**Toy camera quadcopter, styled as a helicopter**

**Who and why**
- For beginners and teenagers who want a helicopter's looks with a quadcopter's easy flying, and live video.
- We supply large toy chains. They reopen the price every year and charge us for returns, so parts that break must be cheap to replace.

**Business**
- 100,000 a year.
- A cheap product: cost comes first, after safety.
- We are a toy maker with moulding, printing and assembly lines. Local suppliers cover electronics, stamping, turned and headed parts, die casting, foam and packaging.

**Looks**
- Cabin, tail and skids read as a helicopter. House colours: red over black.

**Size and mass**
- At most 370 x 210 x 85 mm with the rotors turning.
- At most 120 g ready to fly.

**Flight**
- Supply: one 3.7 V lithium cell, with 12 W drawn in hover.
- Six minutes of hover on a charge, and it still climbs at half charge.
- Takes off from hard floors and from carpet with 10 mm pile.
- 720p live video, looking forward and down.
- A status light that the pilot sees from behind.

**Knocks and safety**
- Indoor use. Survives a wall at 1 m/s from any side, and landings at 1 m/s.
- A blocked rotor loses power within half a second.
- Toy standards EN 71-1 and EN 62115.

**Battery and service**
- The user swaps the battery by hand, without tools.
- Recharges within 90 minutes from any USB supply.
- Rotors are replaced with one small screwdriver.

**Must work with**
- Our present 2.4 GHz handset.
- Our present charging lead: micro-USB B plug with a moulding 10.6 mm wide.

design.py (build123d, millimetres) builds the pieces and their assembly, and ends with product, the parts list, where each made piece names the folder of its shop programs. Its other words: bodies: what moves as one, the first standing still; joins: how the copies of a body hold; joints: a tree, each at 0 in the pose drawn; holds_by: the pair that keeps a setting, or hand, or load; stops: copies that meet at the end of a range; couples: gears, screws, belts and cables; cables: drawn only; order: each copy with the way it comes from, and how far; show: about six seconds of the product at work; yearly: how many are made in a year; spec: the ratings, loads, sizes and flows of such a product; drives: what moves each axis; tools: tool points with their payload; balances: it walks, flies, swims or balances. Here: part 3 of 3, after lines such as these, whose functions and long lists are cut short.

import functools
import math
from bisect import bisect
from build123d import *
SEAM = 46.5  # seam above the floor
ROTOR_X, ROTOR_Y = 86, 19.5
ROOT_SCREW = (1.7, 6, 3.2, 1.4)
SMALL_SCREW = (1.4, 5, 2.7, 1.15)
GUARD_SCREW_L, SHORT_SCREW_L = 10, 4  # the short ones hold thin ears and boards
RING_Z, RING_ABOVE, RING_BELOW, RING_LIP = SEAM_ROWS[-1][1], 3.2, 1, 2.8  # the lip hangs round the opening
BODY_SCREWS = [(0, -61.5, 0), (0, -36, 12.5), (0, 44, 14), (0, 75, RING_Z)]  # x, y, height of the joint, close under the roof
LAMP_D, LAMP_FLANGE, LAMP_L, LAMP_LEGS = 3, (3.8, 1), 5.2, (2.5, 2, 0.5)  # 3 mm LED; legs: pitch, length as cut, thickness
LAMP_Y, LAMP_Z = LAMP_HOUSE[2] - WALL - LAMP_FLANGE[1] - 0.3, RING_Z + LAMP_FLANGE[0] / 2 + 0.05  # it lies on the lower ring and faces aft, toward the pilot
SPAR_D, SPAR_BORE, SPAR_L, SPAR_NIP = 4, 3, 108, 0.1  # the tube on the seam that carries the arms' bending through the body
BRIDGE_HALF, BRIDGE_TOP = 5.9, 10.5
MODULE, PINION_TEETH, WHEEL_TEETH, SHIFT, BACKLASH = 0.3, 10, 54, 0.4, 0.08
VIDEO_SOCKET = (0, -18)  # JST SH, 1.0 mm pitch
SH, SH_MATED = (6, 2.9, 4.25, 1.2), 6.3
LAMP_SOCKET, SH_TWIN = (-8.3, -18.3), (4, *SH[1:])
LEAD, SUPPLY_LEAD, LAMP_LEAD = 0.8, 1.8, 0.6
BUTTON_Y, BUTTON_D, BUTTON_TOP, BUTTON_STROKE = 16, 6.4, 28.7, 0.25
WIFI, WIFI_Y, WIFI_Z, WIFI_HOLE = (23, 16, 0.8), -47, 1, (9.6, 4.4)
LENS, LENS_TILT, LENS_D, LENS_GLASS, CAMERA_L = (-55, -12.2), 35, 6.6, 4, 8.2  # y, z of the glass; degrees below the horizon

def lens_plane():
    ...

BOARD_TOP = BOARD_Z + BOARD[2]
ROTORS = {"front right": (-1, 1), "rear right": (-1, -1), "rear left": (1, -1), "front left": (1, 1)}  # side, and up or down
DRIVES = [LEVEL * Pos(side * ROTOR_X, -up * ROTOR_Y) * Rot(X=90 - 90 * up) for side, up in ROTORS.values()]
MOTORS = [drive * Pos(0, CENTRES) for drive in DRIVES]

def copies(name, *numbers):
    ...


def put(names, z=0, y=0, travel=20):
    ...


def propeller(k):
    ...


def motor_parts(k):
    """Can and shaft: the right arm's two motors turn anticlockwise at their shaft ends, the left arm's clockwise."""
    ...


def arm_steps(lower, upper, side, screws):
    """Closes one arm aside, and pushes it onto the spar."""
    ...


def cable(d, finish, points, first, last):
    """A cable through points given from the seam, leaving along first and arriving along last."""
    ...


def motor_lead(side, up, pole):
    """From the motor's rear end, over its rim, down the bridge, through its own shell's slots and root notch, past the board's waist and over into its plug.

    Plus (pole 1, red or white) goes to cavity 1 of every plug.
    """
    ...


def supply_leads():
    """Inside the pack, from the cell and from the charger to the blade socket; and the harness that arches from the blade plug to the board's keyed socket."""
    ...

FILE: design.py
def lamp_lead(way):
    """From its plug, aft over the board and past the screw bosses, then through one side of the tail's ring to one leg of the lamp."""
    x, y, top = LAMP_SOCKET[0] + way / 2, LAMP_SOCKET[1], BOARD_TOP + SH_MATED
    ring = [(3, 69), (5.2, 74), (9.3, 80), (12.35, 86), (11.6, 96), (9.4, 102), (5, 104.4)]
    points = [(x, y, top), (x + 1, y + 3, top + 3), *[(-5.2 + way / 2, at, 12) for at in (0, BUTTON_Y, BODY_SCREWS[-2][1])], *[(way * a, b, RING_Z + 0.8) for a, b in ring], (way * LAMP_LEGS[0] / 2, LAMP_Y - 1.6, LAMP_Z - 0.2)]
    return cable(LAMP_LEAD, "red pvc" if way > 0 else "black pvc", points, (0, 0, 1), (-way, 0, 0.3))


def camera_ribbon():
    """From the camera's back, forward under the WiFi module, and in a loop round its edge into the connector on top."""
    edge, z = WIFI_Y - WIFI[1] / 2, WIFI_Z + WIFI[2] + 0.6
    points = [lens_plane().from_local_coords((0, -2.5, -CAMERA_L)), (0, WIFI_Y + 3, -5.5), (0, WIFI_Y - 1, -2.2), (0, edge + 1, -1.6), (0, edge - 2.6, 0.5), (0, edge + 0.5, z)]
    return cable(0.3, "#c98a2b plastic", points, -lens_plane().z_dir, (0, 1, 0))


RED, BLACK = "#c21a1f plastic", "#2e2e30 plastic"
MOTOR = "coreless motor 8 x 16, shaft 1, 3.7 V, 50000 rpm, 0.45 ohm, {} lead in cavity 1 of its plug"
ANTICLOCKWISE_MOTOR, CLOCKWISE_MOTOR = MOTOR.format("anticlockwise, white"), MOTOR.format("clockwise, red")
SWITCH_NAME, CAMERA_NAME = "tactile switch 6 x 6 x 7, surface mount, 3.2 N", "720p camera module on a bracket, 8 x 8, with 30 mm ribbon"
RATIO = WHEEL_TEETH / PINION_TEETH
NUMBERS, LEADS = range(1, 5), ("Video", "Supply", "Lamp")
BOARD_SOCKETS, BOARD_PLUGS = ([*copies(f"Motor {half}", *NUMBERS), *(f"{name} {half}-1" for name in LEADS)] for half in ("socket", "plug"))


def moulded(folder, material, finish):
    return {"folder": folder, "material": material, "finish": finish}


product = {
    "name": "Two-arm toy camera quadcopter",
    "yearly": 100000,
    "pieces": {
        "Upper fuselage": moulded("upper_fuselage", "ABS", RED),
        "Lower fuselage": moulded("lower_fuselage", "ABS", BLACK),
        "Upper arm left": moulded("upper_arm_left", "ABS", RED),
        "Upper arm right": moulded("upper_arm_right", "ABS", RED),
        "Lower arm left": moulded("lower_arm_left", "ABS", BLACK),
        "Lower arm right": moulded("lower_arm_right", "ABS", BLACK),
        "Skid left": moulded("skid_left", "PP", BLACK),
        "Skid right": moulded("skid_right", "PP", BLACK),
        "Upper guard": moulded("upper_guard", "PP", BLACK),
        "Lower guard": moulded("lower_guard", "PP", BLACK),
        "Propeller anticlockwise": moulded("propeller_anticlockwise", "PP", BLACK),
        "Propeller clockwise": moulded("propeller_clockwise", "PP", BLACK),
        "Power button": moulded("power_button", "ABS", BLACK),
        "Carrier": moulded("carrier", "PA6", BLACK),
        "Main gear": moulded("main_gear", "acetal (POM)", "white plastic"),
        "Pinion": moulded("pinion", "PA6", "white plastic"),
        "Propeller driver": moulded("propeller_driver", "acetal (POM)", "white plastic"),
        "Battery tray": moulded("battery_tray", "ABS", BLACK),
        "Battery lid": moulded("battery_lid", "ABS", BLACK),
        "Rotor shaft": {"folder": "rotor_shaft", "material": "stainless steel 420", "finish": "steel"},
        "Flight board": {"folder": "flight_board", "material": "FR4", "finish": "green"},
        "Foam collar": {"folder": "foam_collar", "material": "foam", "finish": "black foam"},
        "Foam cover": {"folder": "foam_cover", "material": "foam", "finish": "black foam"},
        "Spar": {"bought": f"pultruded carbon tube {SPAR_D} x {SPAR_BORE}, cut to {SPAR_L}", "material": "carbon fibre", "finish": "black plastic", "grams": 0.9},
        "Bush": {"bought": "flanged sintered bush 1.5 x 3 x 2.3, oil-filled", "material": "sintered bronze", "finish": "bronze", "grams": 0.1},
        "Thrust washer": {"bought": "nylon shim washer 1.7 x 3.4 x 0.2", "material": "PA6", "finish": "white plastic", "grams": 0.002},
        # The cans' masses include their leads
        "Motor can": {"bought": ANTICLOCKWISE_MOTOR, "material": "steel, nickel plated", "finish": "nickel", "grams": 3.7},
        "Motor shaft": {"bought": ANTICLOCKWISE_MOTOR, "material": "stainless steel", "finish": "steel", "grams": 0.15},
        "Clockwise motor can": {"bought": CLOCKWISE_MOTOR, "material": "steel, nickel plated", "finish": "nickel", "grams": 3.7},
        "Clockwise motor shaft": {"bought": CLOCKWISE_MOTOR, "material": "stainless steel", "finish": "steel", "grams": 0.15},
        "Cell": {"bought": "lithium polymer pouch cell 702035, 3.7 V, 380 mAh, 25 C, with protection board and thermistor", "material": "foil pouch, lithium polymer", "finish": "silver foil", "grams": 10},
        "Charger": {"bought": "lithium charger module 14 x 11, micro-USB B 5 V in, 4.2 V 0.38 A out, thermistor input, charge lamp", "material": "FR4", "finish": "#1d3f8f plastic", "grams": 0.5},
        "Battery socket": {"bought": "two-pole blade connector 10 A, keyed socket", "material": "PA6", "finish": "white plastic", "grams": 0.2},
        "Battery plug": {"bought": "two-pole blade connector 10 A, keyed plug with screw ears", "material": "PA6", "finish": "white plastic", "grams": 0.3},
        "Motor socket": {"bought": "JST PH header B2B-PH-K-S, 2 poles, 2 A", "material": "PA6", "finish": "white plastic", "grams": 0.12},
        "Motor plug": {"bought": "JST PH plug PHR-2 with crimp contacts, 2 A", "material": "PA6", "finish": "white plastic", "grams": 0.08},
        "Video socket": {"bought": "JST SH header BM04B-SRSS-TB, 4 poles, 1 A", "material": "PA6", "finish": "white plastic", "grams": 0.07},
        "Video plug": {"bought": "JST SH plug SHR-04V with crimp contacts, 1 A", "material": "PA6", "finish": "white plastic", "grams": 0.04},
        "Supply socket": {"bought": "two-pole power connector 10 A, 1 mm round pins at 2.5 pitch, keyed header", "material": "PA6", "finish": "white plastic", "grams": 0.2},
        "Supply plug": {"bought": "two-pole power connector 10 A, 1 mm round contacts at 2.5 pitch, keyed plug", "material": "PA6", "finish": "white plastic", "grams": 0.2},
        "Lamp socket": {"bought": "JST SH header BM02B-SRSS-TB, 2 poles, 1 A", "material": "PA6", "finish": "white plastic", "grams": 0.05},
        "Lamp plug": {"bought": "JST SH plug SHR-02V with crimp contacts, 1 A", "material": "PA6", "finish": "white plastic", "grams": 0.02},
        "Lamp": {"bought": f"red light-emitting diode, {LAMP_D} mm, diffused, legs cut to {LAMP_LEGS[1]}", "material": "epoxy", "finish": "red plastic", "grams": 0.05},
        "Switch body": {"bought": SWITCH_NAME, "material": "PA6", "finish": "black plastic", "grams": 0.25},
        "Switch plunger": {"bought": SWITCH_NAME, "material": "acetal (POM)", "finish": "grey plastic", "grams": 0.05},
        "WiFi module": {"bought": "WiFi video transmitter module 720p, 3.7 V, 0.9 W, with aerial and four-core lead", "material": "FR4", "finish": "#1d3f8f plastic", "grams": 1.3},
        "Camera": {"bought": CAMERA_NAME, "material": "ABS", "finish": "black plastic", "grams": 0.6},
        "Camera lens": {"bought": CAMERA_NAME, "material": "glass", "finish": "#6f6a9c plastic", "grams": 0.03},
        "Root screw": {"bought": "TAPPING {}x{}".format(*ROOT_SCREW)},
        **{name: {"bought": "TAPPING {}x{}".format(*SMALL_SCREW)} for name in ("Fuselage screw", "Arm screw", "Propeller screw")},
        **{name: {"bought": f"TAPPING {SMALL_SCREW[0]}x{SHORT_SCREW_L}"} for name in ("Carrier screw", "Board screw", "Module screw")},
        "Guard screw": {"bought": f"TAPPING {SMALL_SCREW[0]}x{GUARD_SCREW_L}"},
    },
    "bodies": {
        "frame": ["Lower fuselage-1"],
        # The thrust washers float between gear or driver and bush; they are listed with the rotor
        **{f"{name} rotor": [propeller(k), *copies("Thrust washer", 2 * k - 1, 2 * k), *(f"{piece}-{k}" for piece in ("Rotor shaft", "Main gear", "Propeller driver", "Propeller screw"))] for k, name in zip(NUMBERS, ROTORS)},
        **{f"{name} armature": [motor_parts(k)[1], f"Pinion-{k}"] for k, name in zip(NUMBERS, ROTORS)},
        "button": ["Switch plunger-1", "Power button-1"],
    },
    "joins": [
        # Three crush ribs grip each motor, motor shaft and bush; gear and driver sit on knurls. The spar is shut in by its saddles and stops.
        *[[part, f"{seat}-{k}", "press"] for k in NUMBERS for part, seat in zip(motor_parts(k), ("Carrier", "Pinion"))],
        *[[f"{hub}-{k}", f"Rotor shaft-{k}", "press"] for k in NUMBERS for hub in ("Main gear", "Propeller driver")],
        *[[name, f"Carrier-{k}", "press"] for k in NUMBERS for name in copies("Bush", 2 * k - 1, 2 * k)],
        # The plugs hold by their contacts' springs and a friction lock, and pull out by hand
        *[[f"Motor plug-{k}", f"Motor socket-{k}", "press"] for k in NUMBERS], *[[f"{name} plug-1", f"{name} socket-1", "press"] for name in LEADS],
        *[[name, "Flight board-1", "solder"] for name in [*BOARD_SOCKETS, "Switch body-1"]],
        *[[f"Upper arm {side}-1", f"Lower arm {side}-1", "snap"] for side in ("left", "right")],
        *[[name, "Lower fuselage-1", "snap"] for name in ("Skid left-1", "Skid right-1", "Battery tray-1")],
        ["Power button-1", "Switch plunger-1", "rests"],  # upside down, its flange lies against the roof's sleeve
        # The foam is self-adhesive and the cell lies on double-sided tape; the films aren't drawn
        ["Foam collar-1", "Flight board-1", "glue"], ["Foam cover-1", "Foam collar-1", "glue"], ["Cell-1", "Battery tray-1", "glue"],
        ["Battery lid-1", "Battery tray-1", "weld"],  # ultrasonic; the ridge that melts isn't drawn
    ],
    "joints": [
        *[{"name": name, "type": "hinge", "on": "frame", "moves": f"{name} rotor", "at": list(place.position), "axis": [0, 0, 1]} for name, place in zip(ROTORS, DRIVES)],
        *[{"name": f"{name} motor", "type": "hinge", "on": "frame", "moves": f"{name} armature", "at": list(place.position), "axis": [0, 0, 1]} for name, place in zip(ROTORS, MOTORS)],
        {"name": "power button", "type": "slide", "on": "frame", "moves": "button", "at": [0, BUTTON_Y, SEAM + BUTTON_TOP], "axis": [0, 0, -1], "range": [0, BUTTON_STROKE], "holds_by": ["Switch plunger-1", "Switch body-1"]},
    ],
    "stops": [{"joint": "power button", "at": BUTTON_STROKE, "between": ["Switch plunger-1", "Switch body-1"]}],  # its dome returns it to a stop inside the switch
    "couples": [{"follows": f"{name} motor", "drive": name, "ratio": -RATIO, "between": [f"Pinion-{k}", f"Main gear-{k}"]} for k, name in zip(NUMBERS, ROTORS)],
    # The motor gives 0.7 mN m an ampere over 0.11 A: through 5.4 : 1 at 88 % that is 4.6 mN m at its rated 1.5 A, and 6.2 at the board's 2 A limit.
    # A free propeller lifts 39 g for 4.6 mN m at 6,000 rpm. The discs overlap by 59 %, so a rear one, in the front one's wash, gives 76 % of that.
    # At 101 g, hover takes 4,900 rpm and 1.03 A in front, 5,450 rpm and 1.14 A behind: 12 W, and 6 minutes on a charge.
    # With 0.1 ohm in the pack and 0.08 in leads, switch and shunt, level thrust is 153 g on a full cell (6,700 rpm and 1.7 A behind), and 128 g at 3.7 V.
    # The hexagons carry the torque. The propellers' screws only retain, and the thread that they form in the acetal locks them.
    "drives": [{"joint": name, "by": motor_parts(k), "rated": 0.0046, "peak": 0.0062, "speed": 36000} for k, name in zip(NUMBERS, ROTORS)],
    "tools": [{"on": "Camera-1", "at": [0, LENS[0], SEAM + LENS[1]], "payload_kg": 0}],
    "balances": True,
    # Rails: cell 3.7 V, 9.5 A at most, behind its protection board -> blade connector (10 A) -> two 0.5 mm2 silicone leads -> keyed plug J1 (10 A) -> board; 3.6 A in hover, 6.4 A at full thrust.
    #   2.8 V, 40 mA from regulator U5, which the power button starts and the processor holds: processor, gyro, barometer, radio.
    #   3.7 V, 17 mA through R14, plug J8 and switch Q7 -> tail lamp: lit when paired, blinking when searching or low on charge.
    #   3.7 V, 0.25 A through Q5 -> four-core video lead (supply and serial link) -> WiFi module -> ribbon -> camera.
    #   5 V, 0.4 A from any USB supply -> the pack's micro-USB socket and charger, which reads the thermistor -> cell; 70 minutes.
    # Motors 1 to 4: low-side switches Q1 to Q4 (5 A) with freewheel diodes -> PH plugs (2 A), plus on pin 1 of each -> two leads each through the arm.
    # Each switch has a 20 milliohm shunt on an input of the processor, which holds the motor to 2 A (stalled, it would take 6) and calls 0.3 s at that limit a jam.
    # No brakes, encoders or fans. The processor opens all four switches on a jam, the handset's stop command, a flat cell or a 2 s press of the power button.
    "cables": [
        *[motor_lead(side, up, pole) for side, up in ROTORS.values() for pole in (1, -1)],
        *supply_leads(), lamp_lead(1), lamp_lead(-1), camera_ribbon(),
        cable(1.4, "black pvc", [(*VIDEO_SOCKET, BOARD_TOP + SH_MATED), (-2, VIDEO_SOCKET[1] - 6, BOARD_TOP + SH_MATED + 5.5), (-4.5, -33, 11.5), (-4.5, WIFI_Y + 6.6, WIFI_Z + WIFI[2] + 0.8)], (0, 0, 1), (0, -0.3, -1)),
    ],
    "order": [
        {"put": ["Lower fuselage-1"]},
        put(["Skid left-1", "Skid right-1"], -1),
        put("Battery plug-1", 1, travel=30), put(["Camera-1", "Camera lens-1"], 1, travel=30), put(copies("Module screw", *NUMBERS), 1),
        put("WiFi module-1", 1), put(copies("Module screw", 5, 6), 1), put("Lamp-1", 1),  # the ribbon is plugged in from ahead, in the open shell
        # Both arms on their spar balance on the hull's four bosses until they are screwed down
        {"group": "wing", "steps": [{"put": ["Spar-1"]}, *arm_steps(3, 4, 1, (1, 2, 3)), *arm_steps(2, 1, -1, (4, 5, 6))]},
        put("@wing", 1, travel=40), put(copies("Root screw", *NUMBERS), 1),
        {"group": "board", "steps": [{"put": ["Flight board-1"]}, put(["Switch body-1", "Switch plunger-1"], 1), put(BOARD_SOCKETS, 1), put("Foam collar-1", 1), put("Foam cover-1", 1)]},
        put("@board", 1), put(copies("Board screw", *NUMBERS), 1), put(BOARD_PLUGS, 1), put("Power button-1", 1),
        put("Upper fuselage-1", 1, travel=40), put(copies("Fuselage screw", *range(1, len(BODY_SCREWS) + 1)), -1, travel=30),
        put(copies("Upper guard", 1, 2), 1), put(copies("Lower guard", 1, 2), -1), put(copies("Guard screw", *range(1, 7)), -1),
        *[step for k, (_, up) in zip(NUMBERS, ROTORS.values()) for step in (put(propeller(k), up, travel=12), put(f"Propeller screw-{k}", up, travel=14))],
        {"group": "battery", "steps": [{"put": ["Battery tray-1"]}, put("Cell-1", 1), put("Charger-1", 1), put("Battery socket-1", 1), put("Battery lid-1", 1)]},
        put("@battery", y=1, travel=70),
    ],
    "show": [
        {"move": {"power button": BUTTON_STROKE}, "seconds": 0.3}, {"move": {"power button": 0}, "seconds": 0.3}, {"light": True, "seconds": 0.3},
        *[{"move": dict(zip(ROTORS, (a, -b, c, -d))), "seconds": 1.3, "steady": True} for a, b, c, d in ((360,) * 4, (1440,) * 4, (2160, 2160, 2880, 2880), (3600, 2880, 4320, 3600))],
    ],
    "spec": {"size": [335, 180, 75], "grams": 88, "volts": 3.7, "watts": 12, "run_hours": 0.1,
             "loads": [{"on": "Upper arm left-1", "newtons": 0.9, "way": [0, 0, 1], "at": [ROTOR_X, 0, SEAM + BRIDGE_TOP]}]},
}
